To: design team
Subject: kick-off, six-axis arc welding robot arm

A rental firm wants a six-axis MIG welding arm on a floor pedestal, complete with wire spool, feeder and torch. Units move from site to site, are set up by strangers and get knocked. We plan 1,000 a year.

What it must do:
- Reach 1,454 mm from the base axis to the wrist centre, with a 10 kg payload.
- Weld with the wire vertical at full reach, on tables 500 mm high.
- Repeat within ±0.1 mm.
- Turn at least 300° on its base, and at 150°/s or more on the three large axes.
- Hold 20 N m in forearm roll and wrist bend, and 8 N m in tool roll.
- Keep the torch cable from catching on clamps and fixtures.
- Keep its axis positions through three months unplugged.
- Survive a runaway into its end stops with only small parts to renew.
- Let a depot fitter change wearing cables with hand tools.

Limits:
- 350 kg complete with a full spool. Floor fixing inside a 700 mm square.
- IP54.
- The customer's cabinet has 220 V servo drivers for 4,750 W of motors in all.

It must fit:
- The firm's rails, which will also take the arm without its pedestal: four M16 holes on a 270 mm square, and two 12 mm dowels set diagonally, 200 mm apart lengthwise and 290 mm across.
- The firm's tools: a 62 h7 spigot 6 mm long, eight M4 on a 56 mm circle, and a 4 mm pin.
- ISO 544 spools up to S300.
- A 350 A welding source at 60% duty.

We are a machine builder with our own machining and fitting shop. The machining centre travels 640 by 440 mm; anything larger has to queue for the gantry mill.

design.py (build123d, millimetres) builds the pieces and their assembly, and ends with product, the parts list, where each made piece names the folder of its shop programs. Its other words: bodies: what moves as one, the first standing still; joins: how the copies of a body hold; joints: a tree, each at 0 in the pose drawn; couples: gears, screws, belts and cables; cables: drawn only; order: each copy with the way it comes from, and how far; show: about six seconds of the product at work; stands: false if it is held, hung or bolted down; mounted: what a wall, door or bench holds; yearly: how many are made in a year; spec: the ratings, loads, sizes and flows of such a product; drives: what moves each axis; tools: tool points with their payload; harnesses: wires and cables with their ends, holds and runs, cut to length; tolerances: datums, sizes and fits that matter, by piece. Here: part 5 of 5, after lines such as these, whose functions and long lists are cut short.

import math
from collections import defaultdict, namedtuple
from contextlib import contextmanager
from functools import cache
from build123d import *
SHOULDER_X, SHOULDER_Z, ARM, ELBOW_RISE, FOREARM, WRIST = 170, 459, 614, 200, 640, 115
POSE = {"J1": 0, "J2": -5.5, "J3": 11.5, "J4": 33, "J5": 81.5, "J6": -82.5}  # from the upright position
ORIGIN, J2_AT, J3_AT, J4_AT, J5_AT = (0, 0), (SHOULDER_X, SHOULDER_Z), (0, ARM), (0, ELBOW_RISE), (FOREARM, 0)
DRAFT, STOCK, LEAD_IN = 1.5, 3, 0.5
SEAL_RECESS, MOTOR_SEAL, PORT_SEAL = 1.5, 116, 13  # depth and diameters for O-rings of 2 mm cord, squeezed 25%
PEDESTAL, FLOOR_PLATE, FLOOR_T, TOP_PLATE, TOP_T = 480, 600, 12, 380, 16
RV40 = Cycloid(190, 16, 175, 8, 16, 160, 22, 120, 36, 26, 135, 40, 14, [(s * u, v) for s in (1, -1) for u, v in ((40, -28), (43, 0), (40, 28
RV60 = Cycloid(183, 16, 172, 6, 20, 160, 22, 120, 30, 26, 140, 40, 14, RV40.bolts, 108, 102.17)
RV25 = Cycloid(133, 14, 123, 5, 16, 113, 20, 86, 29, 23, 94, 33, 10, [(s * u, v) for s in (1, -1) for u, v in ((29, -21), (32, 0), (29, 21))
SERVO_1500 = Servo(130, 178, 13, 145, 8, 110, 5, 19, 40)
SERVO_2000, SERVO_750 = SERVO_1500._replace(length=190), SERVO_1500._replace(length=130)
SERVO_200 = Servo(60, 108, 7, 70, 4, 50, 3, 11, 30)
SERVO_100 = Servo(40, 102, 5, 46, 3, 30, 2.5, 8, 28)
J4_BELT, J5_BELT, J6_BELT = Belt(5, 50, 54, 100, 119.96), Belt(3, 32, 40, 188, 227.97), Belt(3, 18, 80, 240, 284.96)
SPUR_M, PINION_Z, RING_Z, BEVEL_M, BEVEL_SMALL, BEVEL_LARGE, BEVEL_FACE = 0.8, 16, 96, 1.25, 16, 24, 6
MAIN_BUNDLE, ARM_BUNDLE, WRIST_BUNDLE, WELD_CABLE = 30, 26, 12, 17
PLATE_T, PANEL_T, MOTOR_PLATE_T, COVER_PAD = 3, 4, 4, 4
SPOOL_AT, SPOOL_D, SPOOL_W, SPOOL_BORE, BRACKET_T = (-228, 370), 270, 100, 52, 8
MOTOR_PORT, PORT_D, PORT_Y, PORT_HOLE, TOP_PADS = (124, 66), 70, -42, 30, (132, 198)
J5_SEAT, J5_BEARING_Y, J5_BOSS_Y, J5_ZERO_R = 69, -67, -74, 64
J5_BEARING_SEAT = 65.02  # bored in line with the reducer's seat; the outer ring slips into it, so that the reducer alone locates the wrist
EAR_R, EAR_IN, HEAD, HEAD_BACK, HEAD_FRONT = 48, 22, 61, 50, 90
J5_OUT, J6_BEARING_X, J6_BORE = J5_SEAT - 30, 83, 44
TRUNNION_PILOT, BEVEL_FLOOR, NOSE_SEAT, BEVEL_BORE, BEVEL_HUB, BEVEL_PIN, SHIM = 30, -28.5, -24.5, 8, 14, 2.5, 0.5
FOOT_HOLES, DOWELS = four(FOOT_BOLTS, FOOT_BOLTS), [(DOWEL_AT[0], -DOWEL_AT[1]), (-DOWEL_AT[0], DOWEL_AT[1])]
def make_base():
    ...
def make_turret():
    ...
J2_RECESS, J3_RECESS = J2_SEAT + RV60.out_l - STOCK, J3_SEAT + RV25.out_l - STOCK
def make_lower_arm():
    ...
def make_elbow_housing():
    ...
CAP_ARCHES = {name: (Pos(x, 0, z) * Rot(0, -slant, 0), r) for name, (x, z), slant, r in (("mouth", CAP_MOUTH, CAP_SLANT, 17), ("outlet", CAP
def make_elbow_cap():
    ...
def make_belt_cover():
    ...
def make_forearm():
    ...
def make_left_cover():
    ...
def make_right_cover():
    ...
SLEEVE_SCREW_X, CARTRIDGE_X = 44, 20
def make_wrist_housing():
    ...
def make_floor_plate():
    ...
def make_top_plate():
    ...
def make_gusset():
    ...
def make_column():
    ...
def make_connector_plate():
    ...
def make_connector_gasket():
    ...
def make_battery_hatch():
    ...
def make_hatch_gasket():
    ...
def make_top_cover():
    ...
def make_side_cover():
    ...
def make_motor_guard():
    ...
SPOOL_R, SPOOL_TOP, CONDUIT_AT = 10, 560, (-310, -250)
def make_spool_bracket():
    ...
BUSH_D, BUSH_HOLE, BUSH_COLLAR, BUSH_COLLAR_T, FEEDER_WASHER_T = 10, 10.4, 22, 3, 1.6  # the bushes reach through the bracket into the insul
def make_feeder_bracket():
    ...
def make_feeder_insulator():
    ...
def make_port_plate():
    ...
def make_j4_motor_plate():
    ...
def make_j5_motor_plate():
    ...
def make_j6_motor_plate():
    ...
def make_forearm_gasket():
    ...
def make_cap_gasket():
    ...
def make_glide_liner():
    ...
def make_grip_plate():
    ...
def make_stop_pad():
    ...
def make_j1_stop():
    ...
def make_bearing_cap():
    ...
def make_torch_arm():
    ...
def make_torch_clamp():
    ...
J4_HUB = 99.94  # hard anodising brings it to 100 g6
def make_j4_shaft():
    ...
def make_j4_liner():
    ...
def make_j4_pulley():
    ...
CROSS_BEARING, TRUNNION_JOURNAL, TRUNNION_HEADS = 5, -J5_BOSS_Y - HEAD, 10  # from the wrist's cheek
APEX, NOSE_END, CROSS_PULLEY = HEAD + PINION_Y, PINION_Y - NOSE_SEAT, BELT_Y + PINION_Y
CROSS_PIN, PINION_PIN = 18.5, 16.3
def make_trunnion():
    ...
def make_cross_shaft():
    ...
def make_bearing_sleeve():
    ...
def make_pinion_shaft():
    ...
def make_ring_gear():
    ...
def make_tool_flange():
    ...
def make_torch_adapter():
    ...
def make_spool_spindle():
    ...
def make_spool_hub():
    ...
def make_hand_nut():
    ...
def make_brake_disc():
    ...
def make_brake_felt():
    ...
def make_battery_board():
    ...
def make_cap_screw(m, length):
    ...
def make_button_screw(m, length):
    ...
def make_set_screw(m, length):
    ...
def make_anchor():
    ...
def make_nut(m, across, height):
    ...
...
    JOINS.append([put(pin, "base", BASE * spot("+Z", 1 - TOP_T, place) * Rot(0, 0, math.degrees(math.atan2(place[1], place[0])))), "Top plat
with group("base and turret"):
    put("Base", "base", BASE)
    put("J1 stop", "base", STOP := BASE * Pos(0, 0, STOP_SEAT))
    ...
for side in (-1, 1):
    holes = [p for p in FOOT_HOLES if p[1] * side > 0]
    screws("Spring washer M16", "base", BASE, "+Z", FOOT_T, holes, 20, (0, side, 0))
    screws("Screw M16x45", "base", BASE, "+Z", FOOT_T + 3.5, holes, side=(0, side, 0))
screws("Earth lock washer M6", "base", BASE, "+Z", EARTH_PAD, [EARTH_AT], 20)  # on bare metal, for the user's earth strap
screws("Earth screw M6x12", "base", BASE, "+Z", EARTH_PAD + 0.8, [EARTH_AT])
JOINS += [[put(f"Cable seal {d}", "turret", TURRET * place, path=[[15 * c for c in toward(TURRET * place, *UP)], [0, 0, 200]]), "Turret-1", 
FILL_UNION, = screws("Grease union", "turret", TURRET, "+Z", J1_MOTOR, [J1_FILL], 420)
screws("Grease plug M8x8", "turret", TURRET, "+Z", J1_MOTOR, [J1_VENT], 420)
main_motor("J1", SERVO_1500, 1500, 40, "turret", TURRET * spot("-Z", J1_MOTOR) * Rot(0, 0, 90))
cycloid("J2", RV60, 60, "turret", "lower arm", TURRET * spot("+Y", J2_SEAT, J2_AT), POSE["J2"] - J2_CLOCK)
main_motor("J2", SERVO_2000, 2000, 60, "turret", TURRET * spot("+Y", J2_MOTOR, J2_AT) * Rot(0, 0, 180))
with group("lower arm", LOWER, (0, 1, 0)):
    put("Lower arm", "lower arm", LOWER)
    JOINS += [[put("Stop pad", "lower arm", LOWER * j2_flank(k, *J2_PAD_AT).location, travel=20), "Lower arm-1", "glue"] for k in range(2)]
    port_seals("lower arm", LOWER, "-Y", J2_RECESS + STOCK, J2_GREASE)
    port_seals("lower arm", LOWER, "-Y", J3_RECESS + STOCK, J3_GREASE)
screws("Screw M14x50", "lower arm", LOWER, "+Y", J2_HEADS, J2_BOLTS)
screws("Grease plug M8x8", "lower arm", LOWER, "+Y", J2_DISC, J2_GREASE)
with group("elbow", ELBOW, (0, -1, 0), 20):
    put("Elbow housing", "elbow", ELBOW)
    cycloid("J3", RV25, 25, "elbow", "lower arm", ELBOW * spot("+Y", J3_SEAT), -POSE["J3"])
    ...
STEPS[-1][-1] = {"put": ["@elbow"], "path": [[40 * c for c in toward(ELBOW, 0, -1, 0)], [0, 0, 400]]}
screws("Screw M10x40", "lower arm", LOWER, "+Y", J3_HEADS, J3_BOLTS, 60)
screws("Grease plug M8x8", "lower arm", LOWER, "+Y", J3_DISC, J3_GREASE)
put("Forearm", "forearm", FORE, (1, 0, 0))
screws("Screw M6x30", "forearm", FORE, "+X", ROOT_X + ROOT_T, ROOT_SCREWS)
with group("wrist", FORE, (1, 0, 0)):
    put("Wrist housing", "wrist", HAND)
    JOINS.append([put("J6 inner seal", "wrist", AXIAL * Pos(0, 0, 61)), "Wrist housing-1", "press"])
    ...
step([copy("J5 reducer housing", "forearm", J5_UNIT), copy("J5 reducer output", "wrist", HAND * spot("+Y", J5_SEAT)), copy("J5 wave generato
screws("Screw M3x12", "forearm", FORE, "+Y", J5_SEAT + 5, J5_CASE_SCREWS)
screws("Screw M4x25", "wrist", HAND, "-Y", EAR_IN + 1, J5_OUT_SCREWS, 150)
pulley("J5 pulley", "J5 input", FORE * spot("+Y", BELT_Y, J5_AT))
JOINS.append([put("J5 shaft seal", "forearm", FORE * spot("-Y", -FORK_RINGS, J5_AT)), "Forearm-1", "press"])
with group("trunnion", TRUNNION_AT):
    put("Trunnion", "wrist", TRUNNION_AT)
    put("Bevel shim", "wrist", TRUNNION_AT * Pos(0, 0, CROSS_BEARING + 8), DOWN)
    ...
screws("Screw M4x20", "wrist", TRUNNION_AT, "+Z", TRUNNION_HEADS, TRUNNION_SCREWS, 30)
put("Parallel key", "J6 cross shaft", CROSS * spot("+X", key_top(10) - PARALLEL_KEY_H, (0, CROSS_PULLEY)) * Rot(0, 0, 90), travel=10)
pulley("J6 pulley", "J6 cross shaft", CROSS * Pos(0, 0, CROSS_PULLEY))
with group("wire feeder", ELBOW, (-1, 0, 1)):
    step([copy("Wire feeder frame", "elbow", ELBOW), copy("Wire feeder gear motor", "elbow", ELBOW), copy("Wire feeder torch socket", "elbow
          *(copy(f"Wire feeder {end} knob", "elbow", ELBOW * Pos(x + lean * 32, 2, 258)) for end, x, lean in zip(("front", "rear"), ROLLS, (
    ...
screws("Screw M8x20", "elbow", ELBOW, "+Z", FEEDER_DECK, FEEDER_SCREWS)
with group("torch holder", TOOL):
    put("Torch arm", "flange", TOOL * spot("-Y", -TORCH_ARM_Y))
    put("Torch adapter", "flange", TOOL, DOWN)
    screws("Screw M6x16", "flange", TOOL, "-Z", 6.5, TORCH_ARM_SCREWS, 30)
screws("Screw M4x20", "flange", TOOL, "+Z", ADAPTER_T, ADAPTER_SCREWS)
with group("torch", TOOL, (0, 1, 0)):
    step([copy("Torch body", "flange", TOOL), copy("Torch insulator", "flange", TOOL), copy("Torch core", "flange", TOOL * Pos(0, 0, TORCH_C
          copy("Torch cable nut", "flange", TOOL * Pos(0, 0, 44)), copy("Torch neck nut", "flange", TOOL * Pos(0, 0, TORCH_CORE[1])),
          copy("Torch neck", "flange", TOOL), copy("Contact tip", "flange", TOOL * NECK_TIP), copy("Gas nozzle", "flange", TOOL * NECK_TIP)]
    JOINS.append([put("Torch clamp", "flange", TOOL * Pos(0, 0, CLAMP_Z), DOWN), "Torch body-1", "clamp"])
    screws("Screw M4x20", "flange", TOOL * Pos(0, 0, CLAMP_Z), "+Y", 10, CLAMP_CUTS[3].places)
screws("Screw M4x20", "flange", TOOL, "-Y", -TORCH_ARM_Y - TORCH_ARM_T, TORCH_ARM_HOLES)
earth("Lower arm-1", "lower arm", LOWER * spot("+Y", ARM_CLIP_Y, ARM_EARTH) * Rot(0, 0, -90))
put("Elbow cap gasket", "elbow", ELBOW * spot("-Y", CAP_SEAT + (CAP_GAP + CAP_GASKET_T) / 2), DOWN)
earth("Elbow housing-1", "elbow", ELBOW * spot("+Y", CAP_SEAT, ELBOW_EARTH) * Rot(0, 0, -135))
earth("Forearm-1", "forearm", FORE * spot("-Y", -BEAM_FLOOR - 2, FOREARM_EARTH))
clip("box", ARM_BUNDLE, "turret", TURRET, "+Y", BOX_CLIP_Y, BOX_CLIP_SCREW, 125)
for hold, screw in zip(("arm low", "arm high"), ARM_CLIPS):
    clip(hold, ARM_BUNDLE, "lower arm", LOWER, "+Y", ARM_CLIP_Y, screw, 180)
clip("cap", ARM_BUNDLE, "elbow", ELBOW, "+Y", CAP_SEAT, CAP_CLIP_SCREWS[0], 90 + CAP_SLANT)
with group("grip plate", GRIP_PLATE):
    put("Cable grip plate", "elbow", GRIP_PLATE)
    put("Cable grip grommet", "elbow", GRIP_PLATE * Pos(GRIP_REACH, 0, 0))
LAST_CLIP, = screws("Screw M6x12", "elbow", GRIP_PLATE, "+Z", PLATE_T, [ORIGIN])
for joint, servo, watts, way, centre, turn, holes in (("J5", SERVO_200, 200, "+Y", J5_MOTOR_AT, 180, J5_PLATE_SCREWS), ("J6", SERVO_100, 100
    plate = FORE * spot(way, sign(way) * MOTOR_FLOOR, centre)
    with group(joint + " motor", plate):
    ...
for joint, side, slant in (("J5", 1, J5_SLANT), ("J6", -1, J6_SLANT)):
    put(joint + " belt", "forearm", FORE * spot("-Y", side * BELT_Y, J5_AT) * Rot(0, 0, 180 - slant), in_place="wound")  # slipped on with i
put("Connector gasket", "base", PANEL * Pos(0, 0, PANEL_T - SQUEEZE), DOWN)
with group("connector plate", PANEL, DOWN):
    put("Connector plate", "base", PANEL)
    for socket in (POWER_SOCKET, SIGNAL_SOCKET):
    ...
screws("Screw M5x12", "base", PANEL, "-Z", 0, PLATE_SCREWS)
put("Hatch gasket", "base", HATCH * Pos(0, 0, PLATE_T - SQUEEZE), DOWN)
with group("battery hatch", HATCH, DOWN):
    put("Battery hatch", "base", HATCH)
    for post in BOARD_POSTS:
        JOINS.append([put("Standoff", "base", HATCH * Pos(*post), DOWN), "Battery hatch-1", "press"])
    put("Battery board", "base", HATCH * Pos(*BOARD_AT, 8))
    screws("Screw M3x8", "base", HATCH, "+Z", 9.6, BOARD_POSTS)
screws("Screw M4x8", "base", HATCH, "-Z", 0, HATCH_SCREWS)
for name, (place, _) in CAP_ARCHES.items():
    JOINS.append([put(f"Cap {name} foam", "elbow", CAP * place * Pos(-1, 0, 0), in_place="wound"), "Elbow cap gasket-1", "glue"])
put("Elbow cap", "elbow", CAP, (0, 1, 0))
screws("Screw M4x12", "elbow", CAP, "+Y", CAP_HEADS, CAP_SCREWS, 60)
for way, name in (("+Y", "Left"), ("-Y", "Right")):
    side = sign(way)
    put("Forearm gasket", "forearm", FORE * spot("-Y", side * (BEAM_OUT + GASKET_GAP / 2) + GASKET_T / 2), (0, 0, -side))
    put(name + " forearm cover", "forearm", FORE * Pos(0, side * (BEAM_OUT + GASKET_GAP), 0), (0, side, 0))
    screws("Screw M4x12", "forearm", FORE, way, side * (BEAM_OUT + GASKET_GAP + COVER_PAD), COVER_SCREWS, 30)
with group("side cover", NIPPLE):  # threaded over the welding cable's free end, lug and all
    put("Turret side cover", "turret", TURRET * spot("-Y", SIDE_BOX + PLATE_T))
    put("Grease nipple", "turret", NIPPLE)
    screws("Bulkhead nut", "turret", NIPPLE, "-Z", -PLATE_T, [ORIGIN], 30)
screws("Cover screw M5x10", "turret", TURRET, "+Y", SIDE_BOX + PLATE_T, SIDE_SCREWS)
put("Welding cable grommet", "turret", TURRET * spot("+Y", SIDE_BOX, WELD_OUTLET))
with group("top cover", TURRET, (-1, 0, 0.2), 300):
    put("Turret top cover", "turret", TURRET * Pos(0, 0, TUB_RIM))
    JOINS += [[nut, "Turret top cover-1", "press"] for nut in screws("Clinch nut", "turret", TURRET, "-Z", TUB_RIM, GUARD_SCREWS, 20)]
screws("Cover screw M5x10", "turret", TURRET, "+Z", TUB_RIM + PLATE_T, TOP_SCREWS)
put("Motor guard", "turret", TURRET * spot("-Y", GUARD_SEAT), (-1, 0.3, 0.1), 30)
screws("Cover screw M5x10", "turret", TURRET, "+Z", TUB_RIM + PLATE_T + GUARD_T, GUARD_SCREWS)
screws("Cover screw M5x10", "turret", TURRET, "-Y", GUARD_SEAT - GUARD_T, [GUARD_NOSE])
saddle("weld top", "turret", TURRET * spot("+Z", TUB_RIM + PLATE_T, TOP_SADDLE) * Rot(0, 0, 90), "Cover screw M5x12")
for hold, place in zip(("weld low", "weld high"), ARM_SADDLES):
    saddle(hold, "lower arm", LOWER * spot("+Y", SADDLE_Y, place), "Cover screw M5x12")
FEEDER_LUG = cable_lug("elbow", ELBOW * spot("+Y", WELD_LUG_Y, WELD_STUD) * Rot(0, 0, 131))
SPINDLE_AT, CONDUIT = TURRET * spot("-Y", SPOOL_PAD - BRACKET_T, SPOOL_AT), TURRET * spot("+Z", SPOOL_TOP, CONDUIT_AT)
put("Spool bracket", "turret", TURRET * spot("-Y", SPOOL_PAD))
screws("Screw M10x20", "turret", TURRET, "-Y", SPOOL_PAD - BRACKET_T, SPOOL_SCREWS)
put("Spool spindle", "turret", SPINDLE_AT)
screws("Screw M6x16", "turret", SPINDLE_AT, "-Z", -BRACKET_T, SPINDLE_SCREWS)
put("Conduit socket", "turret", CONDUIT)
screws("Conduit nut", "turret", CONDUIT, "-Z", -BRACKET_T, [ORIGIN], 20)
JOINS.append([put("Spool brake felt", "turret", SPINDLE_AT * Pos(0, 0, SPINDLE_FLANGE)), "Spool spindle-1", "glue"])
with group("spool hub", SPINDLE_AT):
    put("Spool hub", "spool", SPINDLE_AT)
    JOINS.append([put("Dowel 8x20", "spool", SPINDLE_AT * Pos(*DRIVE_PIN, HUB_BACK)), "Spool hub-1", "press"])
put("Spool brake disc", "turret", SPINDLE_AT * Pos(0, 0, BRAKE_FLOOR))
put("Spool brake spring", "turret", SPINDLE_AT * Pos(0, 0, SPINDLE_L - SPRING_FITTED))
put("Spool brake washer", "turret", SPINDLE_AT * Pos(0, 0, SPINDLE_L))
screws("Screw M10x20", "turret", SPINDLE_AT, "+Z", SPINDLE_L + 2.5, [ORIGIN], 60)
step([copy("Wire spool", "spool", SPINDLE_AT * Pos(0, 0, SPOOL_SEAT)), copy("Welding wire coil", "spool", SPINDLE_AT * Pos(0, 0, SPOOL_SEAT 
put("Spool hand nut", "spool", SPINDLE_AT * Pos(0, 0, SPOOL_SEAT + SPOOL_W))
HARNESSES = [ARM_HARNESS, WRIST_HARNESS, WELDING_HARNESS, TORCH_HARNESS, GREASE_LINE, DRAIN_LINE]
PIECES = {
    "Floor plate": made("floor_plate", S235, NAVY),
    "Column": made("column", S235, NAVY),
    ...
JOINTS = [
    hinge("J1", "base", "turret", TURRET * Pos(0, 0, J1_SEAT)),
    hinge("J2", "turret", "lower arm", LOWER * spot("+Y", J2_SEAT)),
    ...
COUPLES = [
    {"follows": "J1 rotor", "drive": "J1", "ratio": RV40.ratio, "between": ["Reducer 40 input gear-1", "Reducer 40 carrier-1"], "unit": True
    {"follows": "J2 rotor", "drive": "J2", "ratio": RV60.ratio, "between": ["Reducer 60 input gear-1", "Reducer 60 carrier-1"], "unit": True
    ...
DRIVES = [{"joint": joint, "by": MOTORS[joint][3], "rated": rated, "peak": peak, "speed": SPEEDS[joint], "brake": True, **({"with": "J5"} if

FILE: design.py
TOLERANCES = {
    **{piece: {"features": [{"at": [*hole, TOP_T / 2], "size": "H7", "position": 0.1} for hole in DOWELS]} for piece in ("Base", "Top plate")},
    "Lower arm": {"datums": [[0, J2_RECESS + STOCK, 0]], "features": [{"at": [0, J3_RECESS + STOCK, ARM], "place": 0.05}]},
    "Forearm": {"datums": [[FOREARM, J5_SEAT, 39], [FOREARM, J5_SEAT - 4, 0]], "features": [{"at": [FOREARM, J5_BEARING_Y - 3, 0], "size": "H6", "position": 0.025}]},
    "Wrist housing": {"datums": [[0, J5_OUT, 12], [0, J5_OUT + 1.5, 31]], "features": [{"at": [0, 3 - HEAD, TRUNNION_PILOT / 2], "size": "H7", "position": 0.03}]},
}

GUARD_END = ["elbow", at(ELBOW, FEEDER_TAIL - 270, 0, ELBOW_RISE - 28), toward(ELBOW, 1, 0, 0.25)]  # of the conduit's bend guard
CONDUIT_BIGHT = (-1320, -120, 620)  # the conduit is 2.0 m long between its guards, which part by 1.75 m at most (J2 125, J3 70)


def move(angles, seconds, **how):
    return {"move": {joint: round(angle - POSE[joint], 1) for joint, angle in zip(POSE, angles)}, "seconds": seconds, **how}


ABOVE_SEAM, ABOVE_PIPE = (-28.7, 44.3, -5.1, -0.8, 77.9, -99.3), (31.9, 13.4, 35.8, 0, 40.9, -78.1)
SEAM = [(-28.7, 50.4, -2.6, -0.8, 69.2, -99.2), (-19.9, 43.8, 9.4, 3.6, 63.7, -93.2), (-9.9, 40.0, 16.2, 8.9, 60.1, -87.1), (0.7, 38.8, 18.2, 14.4, 58.1, -80.6)]
PIPE = [(33.6, 13.9, 50.6, 0, 25.5, -106.4), (33.1, 21.5, 40, 0, 28.5, -66.9), (28.9, 27.1, 31.5, 0, 31.4, -31.1), (23, 28.9, 28.6, 0, 32.4, 3),
        (17.1, 26.4, 32.7, 0, 30.9, 37.1), (13.4, 20.3, 41.8, 0, 27.9, 73.4), (13.9, 12.6, 52.3, 0, 25.1, 113.9)]
SHOW = [
    move(ABOVE_SEAM, 0.9), move(SEAM[0], 0.4), *(move(taught, 0.5, steady=True) for taught in SEAM[1:]),
    move(ABOVE_PIPE, 0.7), move(PIPE[0], 0.4), *(move(taught, 0.25, steady=True) for taught in PIPE[1:]),
    move(POSE.values(), 1),
]


def copies(piece, shape):
    return [place * shape for place in PLACES[piece]]


if __name__ == "__main__":
    assembly = Compound(children=[
        *copies("Floor plate", make_floor_plate()),  # Floor plate
        *copies("Column", make_column()),  # Column
        *copies("Gusset", make_gusset()),  # Gusset
        *copies("Top plate", make_top_plate()),  # Top plate
        *copies("Base", make_base()),  # Base
        *copies("J1 stop", make_j1_stop()),  # J1 stop
        *copies("Stop pad", make_stop_pad()),  # Stop pad
        *copies("Glide liner", make_glide_liner()),  # Glide liner
        *copies("Connector plate", make_connector_plate()),  # Connector plate
        *copies("Connector gasket", make_connector_gasket()),  # Connector gasket
        *copies("Battery hatch", make_battery_hatch()),  # Battery hatch
        *copies("Hatch gasket", make_hatch_gasket()),  # Hatch gasket
        *copies("Battery board", make_battery_board()),  # Battery board
        *copies("Turret", make_turret()),  # Turret
        *copies("Turret top cover", make_top_cover()),  # Turret top cover
        *copies("Turret side cover", make_side_cover()),  # Turret side cover
        *copies("Motor guard", make_motor_guard()),  # Motor guard
        *copies("Lower arm", make_lower_arm()),  # Lower arm
        *copies("Elbow housing", make_elbow_housing()),  # Elbow housing
        *copies("Elbow cap", make_elbow_cap()),  # Elbow cap
        *copies("Elbow cap gasket", make_cap_gasket()),  # Elbow cap gasket
        *copies("Cable grip plate", make_grip_plate()),  # Cable grip plate
        *copies("Motor port plate", make_port_plate()),  # Motor port plate
        *copies("Belt cover", make_belt_cover()),  # Belt cover
        *copies("J4 hollow shaft", make_j4_shaft()),  # J4 hollow shaft
        *copies("J4 pulley", make_j4_pulley()),  # J4 pulley
        *copies("J4 liner", make_j4_liner()),  # J4 liner
        *copies("Forearm", make_forearm()),  # Forearm
        *copies("Left forearm cover", make_left_cover()),  # Left forearm cover
        *copies("Right forearm cover", make_right_cover()),  # Right forearm cover
        *copies("Forearm gasket", make_forearm_gasket()),  # Forearm gasket
        *copies("J4 motor plate", make_j4_motor_plate()),  # J4 motor plate
        *copies("J5 motor plate", make_j5_motor_plate()),  # J5 motor plate
        *copies("J6 motor plate", make_j6_motor_plate()),  # J6 motor plate
        *copies("Wrist housing", make_wrist_housing()),  # Wrist housing
        *copies("Trunnion", make_trunnion()),  # Trunnion
        *copies("J6 cross shaft", make_cross_shaft()),  # J6 cross shaft
        *copies("J6 pinion shaft", make_pinion_shaft()),  # J6 pinion shaft
        *copies("Bearing sleeve", make_bearing_sleeve()),  # Bearing sleeve
        *copies("J6 ring gear", make_ring_gear()),  # J6 ring gear
        *copies("J6 bearing cap", make_bearing_cap()),  # J6 bearing cap
        *copies("Tool flange", make_tool_flange()),  # Tool flange
        *copies("Torch adapter", make_torch_adapter()),  # Torch adapter
        *copies("Torch arm", make_torch_arm()),  # Torch arm
        *copies("Torch clamp", make_torch_clamp()),  # Torch clamp
        *copies("Feeder bracket", make_feeder_bracket()),  # Feeder bracket
        *copies("Feeder insulator", make_feeder_insulator()),  # Feeder insulator
        *copies("Spool bracket", make_spool_bracket()),  # Spool bracket
        *copies("Spool spindle", make_spool_spindle()),  # Spool spindle
        *copies("Spool hub", make_spool_hub()),  # Spool hub
        *copies("Spool hand nut", make_hand_nut()),  # Spool hand nut
        *copies("Spool brake disc", make_brake_disc()),  # Spool brake disc
        *copies("Spool brake felt", make_brake_felt()),  # Spool brake felt
        *copies("Servo motor 2000 W", make_servo_case(SERVO_2000)),  # Servo motor 2000 W
        *copies("Servo rotor 2000 W", make_servo_rotor(SERVO_2000)),  # Servo rotor 2000 W
        *copies("Servo motor 1500 W", make_servo_case(SERVO_1500)),  # Servo motor 1500 W
        *copies("Servo rotor 1500 W", make_servo_rotor(SERVO_1500)),  # Servo rotor 1500 W
        *copies("Servo motor 750 W", make_servo_case(SERVO_750)),  # Servo motor 750 W
        *copies("Servo rotor 750 W", make_servo_rotor(SERVO_750)),  # Servo rotor 750 W
        *copies("Servo motor 200 W", make_servo_case(SERVO_200)),  # Servo motor 200 W
        *copies("Servo rotor 200 W", make_servo_rotor(SERVO_200)),  # Servo rotor 200 W
        *copies("Servo motor 100 W", make_servo_case(SERVO_100)),  # Servo motor 100 W
        *copies("Servo rotor 100 W", make_servo_rotor(SERVO_100)),  # Servo rotor 100 W
        *copies("Reducer 40 case", make_cycloid_case(RV40)),  # Reducer 40 case
        *copies("Reducer 40 carrier", make_cycloid_carrier(RV40)),  # Reducer 40 carrier
        *copies("Reducer 40 input gear", make_input_gear(INPUT_GEARS[40])),  # Reducer 40 input gear
        *copies("Reducer 40 O-ring", make_o_ring(RV40.spigot - 3, 2)),  # Reducer 40 O-ring
        *copies("Reducer 60 case", make_cycloid_case(RV60)),  # Reducer 60 case
        *copies("Reducer 60 carrier", make_cycloid_carrier(RV60)),  # Reducer 60 carrier
        *copies("Reducer 60 input gear", make_input_gear(INPUT_GEARS[60])),  # Reducer 60 input gear
        *copies("Reducer 60 O-ring", make_o_ring(RV60.spigot - 3, 2)),  # Reducer 60 O-ring
        *copies("Reducer 25 case", make_cycloid_case(RV25)),  # Reducer 25 case
        *copies("Reducer 25 carrier", make_cycloid_carrier(RV25)),  # Reducer 25 carrier
        *copies("Reducer 25 input gear", make_input_gear(INPUT_GEARS[25])),  # Reducer 25 input gear
        *copies("Reducer 25 O-ring", make_o_ring(RV25.spigot - 3, 2)),  # Reducer 25 O-ring
        *copies("J4 reducer housing", make_j4_reducer_housing()),  # J4 reducer housing
        *copies("J4 reducer output", make_j4_reducer_output()),  # J4 reducer output
        *copies("J4 wave generator", make_j4_wave_generator()),  # J4 wave generator
        *copies("J5 reducer housing", make_j5_reducer_housing()),  # J5 reducer housing
        *copies("J5 reducer output", make_j5_reducer_output()),  # J5 reducer output
        *copies("J5 wave generator", make_j5_wave_generator()),  # J5 wave generator
        *copies("J4 motor pulley", make_pulley(*PULLEYS["J4 motor pulley"])),  # J4 motor pulley
        *copies("J5 motor pulley", make_pulley(*PULLEYS["J5 motor pulley"])),  # J5 motor pulley
        *copies("J5 pulley", make_pulley(*PULLEYS["J5 pulley"])),  # J5 pulley
        *copies("J6 motor pulley", make_pulley(*PULLEYS["J6 motor pulley"])),  # J6 motor pulley
        *copies("J6 pulley", make_pulley(*PULLEYS["J6 pulley"])),  # J6 pulley
        *copies("J4 belt", make_belt(J4_BELT)),  # J4 belt
        *copies("J5 belt", make_belt(J5_BELT)),  # J5 belt
        *copies("J6 belt", make_belt(J6_BELT)),  # J6 belt
        *copies("Bevel wheel", make_bevel_gear(BEVEL_LARGE, BEVEL_SMALL, CARTRIDGE_X, PINION_PIN, 0)),  # Bevel wheel
        *copies("Bevel pinion", make_bevel_gear(BEVEL_SMALL, BEVEL_LARGE, APEX + CROSS_BEARING, CROSS_PIN, 180 / BEVEL_SMALL)),  # Bevel pinion
        *copies("J4 bearing outer ring", make_ball_race(100, 125, 13, inner=False)),  # J4 bearing outer ring
        *copies("J4 bearing inner ring", make_ball_race(100, 125, 13, inner=True)),  # J4 bearing inner ring
        *copies("J4 bearing balls", make_caged_balls(100, 125, 13)),  # J4 bearing balls
        *copies("J5 bearing outer ring", make_ball_race(50, 65, 7, inner=False)),  # J5 bearing outer ring
        *copies("J5 bearing inner ring", make_ball_race(50, 65, 7, inner=True)),  # J5 bearing inner ring
        *copies("J5 bearing balls", make_caged_balls(50, 65, 7)),  # J5 bearing balls
        *copies("J6 bearing outer ring", make_roller_ring(60, 90, 13, inner=False)),  # J6 bearing outer ring
        *copies("J6 bearing inner ring", make_roller_ring(60, 90, 13, inner=True)),  # J6 bearing inner ring
        *copies("Pinion bearing outer ring", make_ring(15.7, 26, 8)),  # Pinion bearing outer ring
        *copies("Pinion bearing inner ring", make_ring(10, 15.1, 8)),  # Pinion bearing inner ring
        *copies("Cross shaft bearing outer ring", make_ring(15.7, 26, 8)),  # Cross shaft bearing outer ring
        *copies("Cross shaft bearing inner ring", make_ring(10, 15.1, 8)),  # Cross shaft bearing inner ring
        *copies("Nose bearing outer ring", make_ring(9.4, 15, 5)),  # Nose bearing outer ring
        *copies("Nose bearing inner ring", make_ring(6, 8.9, 5)),  # Nose bearing inner ring
        *copies("Bevel shim", make_ring(19, 25.9, SHIM)),  # Bevel shim
        *copies("J6 bearing shim", make_ring(80, 89.9, SHIM)),  # J6 bearing shim
        *copies("Parallel key", make_parallel_key_key()),  # Parallel key
        *copies("J1 face seal", make_face_seal()),  # J1 face seal
        *copies("J4 shaft seal", make_shaft_seal(J4_HUB, 125, 10)),  # J4 shaft seal
        *copies("J5 shaft seal", make_shaft_seal(50, J5_BEARING_SEAT, 5)),  # J5 shaft seal
        *copies("J6 shaft seal", make_shaft_seal(70, 85, 7)),  # J6 shaft seal
        *copies("J6 inner seal", make_shaft_seal(50, 60, 7)),  # J6 inner seal
        *copies("Stop buffer", make_buffer()),  # Stop buffer
        *copies("Motor port grommet", make_grommet(13, PORT_HOLE, PLATE_T)),  # Motor port grommet
        *copies("Cable grip", make_ring(WRIST_BUNDLE, 17.8, 16)),  # Cable grip
        *copies("Cable grip grommet", make_grommet(WRIST_BUNDLE, 24, PLATE_T)),  # Cable grip grommet
        *copies("Cable seal 30", make_cable_seal(MAIN_BUNDLE)),  # Cable seal 30
        *copies("Cable seal 17", make_cable_seal(WELD_CABLE)),  # Cable seal 17
        *copies("Welding cable grommet", make_grommet(WELD_CABLE, 36, PLATE_T)),  # Welding cable grommet
        *copies("Cap mouth foam", make_foam_wrap(CAP_ARCHES["mouth"][1], ARM_BUNDLE, 9)),  # Cap mouth foam
        *copies("Cap outlet foam", make_foam_wrap(CAP_ARCHES["outlet"][1], 17, 6)),  # Cap outlet foam
        *copies("Cable clip 30", make_clip(MAIN_BUNDLE)),  # Cable clip 30
        *copies("Cable clip 26", make_clip(ARM_BUNDLE)),  # Cable clip 26
        *copies("Cable clip 17", make_clip(WELD_CABLE)),  # Cable clip 17
        *copies("Cable saddle", make_saddle()),  # Cable saddle
        *copies("Base socket", make_socket()),  # Base socket
        *copies("Welding terminal", make_weld_terminal()),  # Welding terminal
        *copies("Grease nipple", make_grease_nipple()),  # Grease nipple
        *copies("Grease union", make_grease_union()),  # Grease union
        *copies("Grease outlet", make_grease_outlet()),  # Grease outlet
        *copies("Breather", make_set_screw(8, 8)),  # Breather
        *copies("Motor O-ring", make_o_ring(MOTOR_SEAL - 4, 2)),  # Motor O-ring
        *copies("Grease port O-ring", make_o_ring(PORT_SEAL - 4, 2)),  # Grease port O-ring
        *copies("Welding cable lug", make_cable_lug()),  # Welding cable lug
        *copies("Lug nut", make_nut(8, 13, 6.8)),  # Lug nut
        *copies("Clinch nut", make_clinch_nut()),  # Clinch nut
        *copies("Spring washer M8", make_spring_washer(8.1, 14.8, 2)),  # Spring washer M8
        *copies("Spring washer M16", make_spring_washer(16.2, 24.4, 3.5)),  # Spring washer M16
        *copies("Spool brake spring", make_brake_spring()),  # Spool brake spring
        *copies("Spool brake washer", make_ring(10.5, 30, 2.5)),  # Spool brake washer
        *copies("Gas inlet", make_gas_inlet()),  # Gas inlet
        *copies("Wire feeder frame", make_feeder_frame()),  # Wire feeder frame
        *copies("Wire feeder gear motor", make_feeder_motor()),  # Wire feeder gear motor
        *copies("Wire feeder torch socket", make_torch_socket()),  # Wire feeder torch socket
        *copies("Wire feeder front knob", make_feeder_knob()),  # Wire feeder front knob
        *copies("Wire feeder rear knob", make_feeder_knob()),  # Wire feeder rear knob
        *copies("Insulating bush", make_insulating_bush()),  # Insulating bush
        *copies("Feeder washer", make_ring(6.4, 18, FEEDER_WASHER_T)),  # Feeder washer
        *copies("Torch body", make_torch_body()),  # Torch body
        *copies("Torch insulator", make_torch_insulator()),  # Torch insulator
        *copies("Torch core", make_ring(5, 14, TORCH_CORE[1] - TORCH_CORE[0])),  # Torch core
        *copies("Torch cable nut", make_torch_nut(33.5, TORCH_CORE[0] - 44)),  # Torch cable nut
        *copies("Torch neck nut", make_torch_nut(29, NECK_START - TORCH_CORE[1])),  # Torch neck nut
        *copies("Torch neck", make_torch_neck()),  # Torch neck
        *copies("Contact tip", make_contact_tip()),  # Contact tip
        *copies("Gas nozzle", make_gas_nozzle()),  # Gas nozzle
        *copies("Wire spool", make_spool()),  # Wire spool
        *copies("Welding wire coil", make_ring(150, 236, SPOOL_W - 12)),  # Welding wire coil
        *copies("Conduit socket", make_conduit_socket()),  # Conduit socket
        *copies("Bulkhead nut", make_nut(10, 16, 5)),  # Bulkhead nut
        *copies("Conduit nut", make_nut(12, 18, 10.8)),  # Conduit nut
        *copies("Floor anchor", make_anchor()),  # Floor anchor
        *copies("Standoff", make_ring(3, 4.2, 8)),  # Standoff
        *copies("Diamond pin 12x30", make_diamond_pin(12, 30)),  # Diamond pin 12x30
        *copies("Earth lock washer", make_lock_washer(4.3, 8)),  # Earth lock washer
        *copies("Earth lock washer M6", make_lock_washer(6.4, 11)),  # Earth lock washer M6

        *copies("Spring pin 2.5x14", make_pin(BEVEL_PIN, BEVEL_HUB)),  # Spring pin 2.5x14
        *copies("Cover screw M5x10", make_button_screw(5, 10)),  # Cover screw M5x10
        *copies("Cover screw M5x12", make_button_screw(5, 12)),  # Cover screw M5x12
        *copies("Dowel 4x14", make_pin(4, 14)),  # Dowel 4x14
        *copies("Dowel 8x20", make_pin(8, 20)),  # Dowel 8x20
        *copies("Dowel 12x30", make_pin(12, 30)),  # Dowel 12x30
        *copies("Earth screw M4x10", make_cap_screw(4, 10)),  # Earth screw M4x10
        *copies("Earth screw M6x12", make_cap_screw(6, 12)),  # Earth screw M6x12
        *copies("Grease plug M8x8", make_set_screw(8, 8)),  # Grease plug M8x8
        *copies("Screw M3x8", make_cap_screw(3, 8)),  # Screw M3x8
        *copies("Screw M3x10", make_cap_screw(3, 10)),  # Screw M3x10
        *copies("Screw M3x12", make_cap_screw(3, 12)),  # Screw M3x12
        *copies("Screw M3x20", make_cap_screw(3, 20)),  # Screw M3x20
        *copies("Screw M3x25", make_cap_screw(3, 25)),  # Screw M3x25
        *copies("Screw M4x8", make_cap_screw(4, 8)),  # Screw M4x8
        *copies("Screw M4x10", make_cap_screw(4, 10)),  # Screw M4x10
        *copies("Screw M4x12", make_cap_screw(4, 12)),  # Screw M4x12
        *copies("Screw M4x16", make_cap_screw(4, 16)),  # Screw M4x16
        *copies("Screw M4x20", make_cap_screw(4, 20)),  # Screw M4x20
        *copies("Screw M4x25", make_cap_screw(4, 25)),  # Screw M4x25
        *copies("Screw M5x12", make_cap_screw(5, 12)),  # Screw M5x12
        *copies("Screw M5x16", make_cap_screw(5, 16)),  # Screw M5x16
        *copies("Screw M5x25", make_cap_screw(5, 25)),  # Screw M5x25
        *copies("Screw M6x12", make_cap_screw(6, 12)),  # Screw M6x12
        *copies("Screw M6x16", make_cap_screw(6, 16)),  # Screw M6x16
        *copies("Screw M6x25", make_cap_screw(6, 25)),  # Screw M6x25
        *copies("Screw M6x30", make_cap_screw(6, 30)),  # Screw M6x30
        *copies("Screw M6x50", make_cap_screw(6, 50)),  # Screw M6x50
        *copies("Screw M6x60", make_cap_screw(6, 60)),  # Screw M6x60
        *copies("Screw M6x80", make_cap_screw(6, 80)),  # Screw M6x80
        *copies("Screw M8x20", make_cap_screw(8, 20)),  # Screw M8x20
        *copies("Screw M8x25", make_cap_screw(8, 25)),  # Screw M8x25
        *copies("Screw M8x30", make_cap_screw(8, 30)),  # Screw M8x30
        *copies("Screw M10x20", make_cap_screw(10, 20)),  # Screw M10x20
        *copies("Screw M10x25", make_cap_screw(10, 25)),  # Screw M10x25
        *copies("Screw M10x30", make_cap_screw(10, 30)),  # Screw M10x30
        *copies("Screw M10x40", make_cap_screw(10, 40)),  # Screw M10x40
        *copies("Screw M14x50", make_cap_screw(14, 50)),  # Screw M14x50
        *copies("Screw M16x45", make_cap_screw(16, 45)),  # Screw M16x45
        *copies("Set screw M3x3", make_set_screw(3, 3)),  # Set screw M3x3
        *copies("Set screw M4x5", make_set_screw(4, 5)),  # Set screw M4x5
    ])

product = {
    "name": "Six-axis arc welding robot arm on a pedestal",
    "yearly": 1000,
    "pieces": PIECES,
    "bodies": dict(BODIES),
    "joins": JOINS,
    "joints": JOINTS,
    "couples": COUPLES,
    "drives": DRIVES,
    "tools": [{"on": "Tool flange-1", "at": at(TOOL, 0, 0, 0), "payload_kg": 10}],
    "harnesses": HARNESSES,
    "cables": [  # the welding wire, bare from the spool and then in its conduit to the feeder
        {"d": 1.2, "finish": "copper", "through": [["turret", at(TURRET, SPOOL_AT[0] - 116, CONDUIT_AT[1], SPOOL_AT[1] + 28), toward(TURRET, 0.25, 0, 1)], ["turret", at(CONDUIT, 0, 0, -20), toward(CONDUIT, *UP)]]},
        {"d": 12, "finish": "black rubber", "through": [
            ["turret", at(CONDUIT, 0, 0, 250), toward(CONDUIT, *UP)], ["turret", at(CONDUIT, -120, 10, 325), toward(CONDUIT, -1, 0.1, 0)],
            ["lower arm", at(LOWER, *CONDUIT_BIGHT), toward(LOWER, 0, 0.3, 1)], GUARD_END]},
        {"d": 22, "finish": "black rubber", "through": [GUARD_END, ["elbow", at(ELBOW, FEEDER_TAIL, *J4_AT), toward(ELBOW, 1, 0, 0)]]},
    ],
    "tolerances": TOLERANCES,
    "order": STEPS[0],
    "show": SHOW,
    "stands": False,
    "mounted": ["Floor plate-1", *ANCHOR_COPIES],
    # The watts are those of the six motors together.
    "spec": {"grams": 285000, "volts": 220, "watts": 4750, "ip": 54,
             "flows": [{"of": "argon", "bar": 1, "in": at(TOOL, 0, 0, 47), "out": at(TOOL * NECK_TIP, 5.2, 0, NOZZLE_L - 8)}]},
}
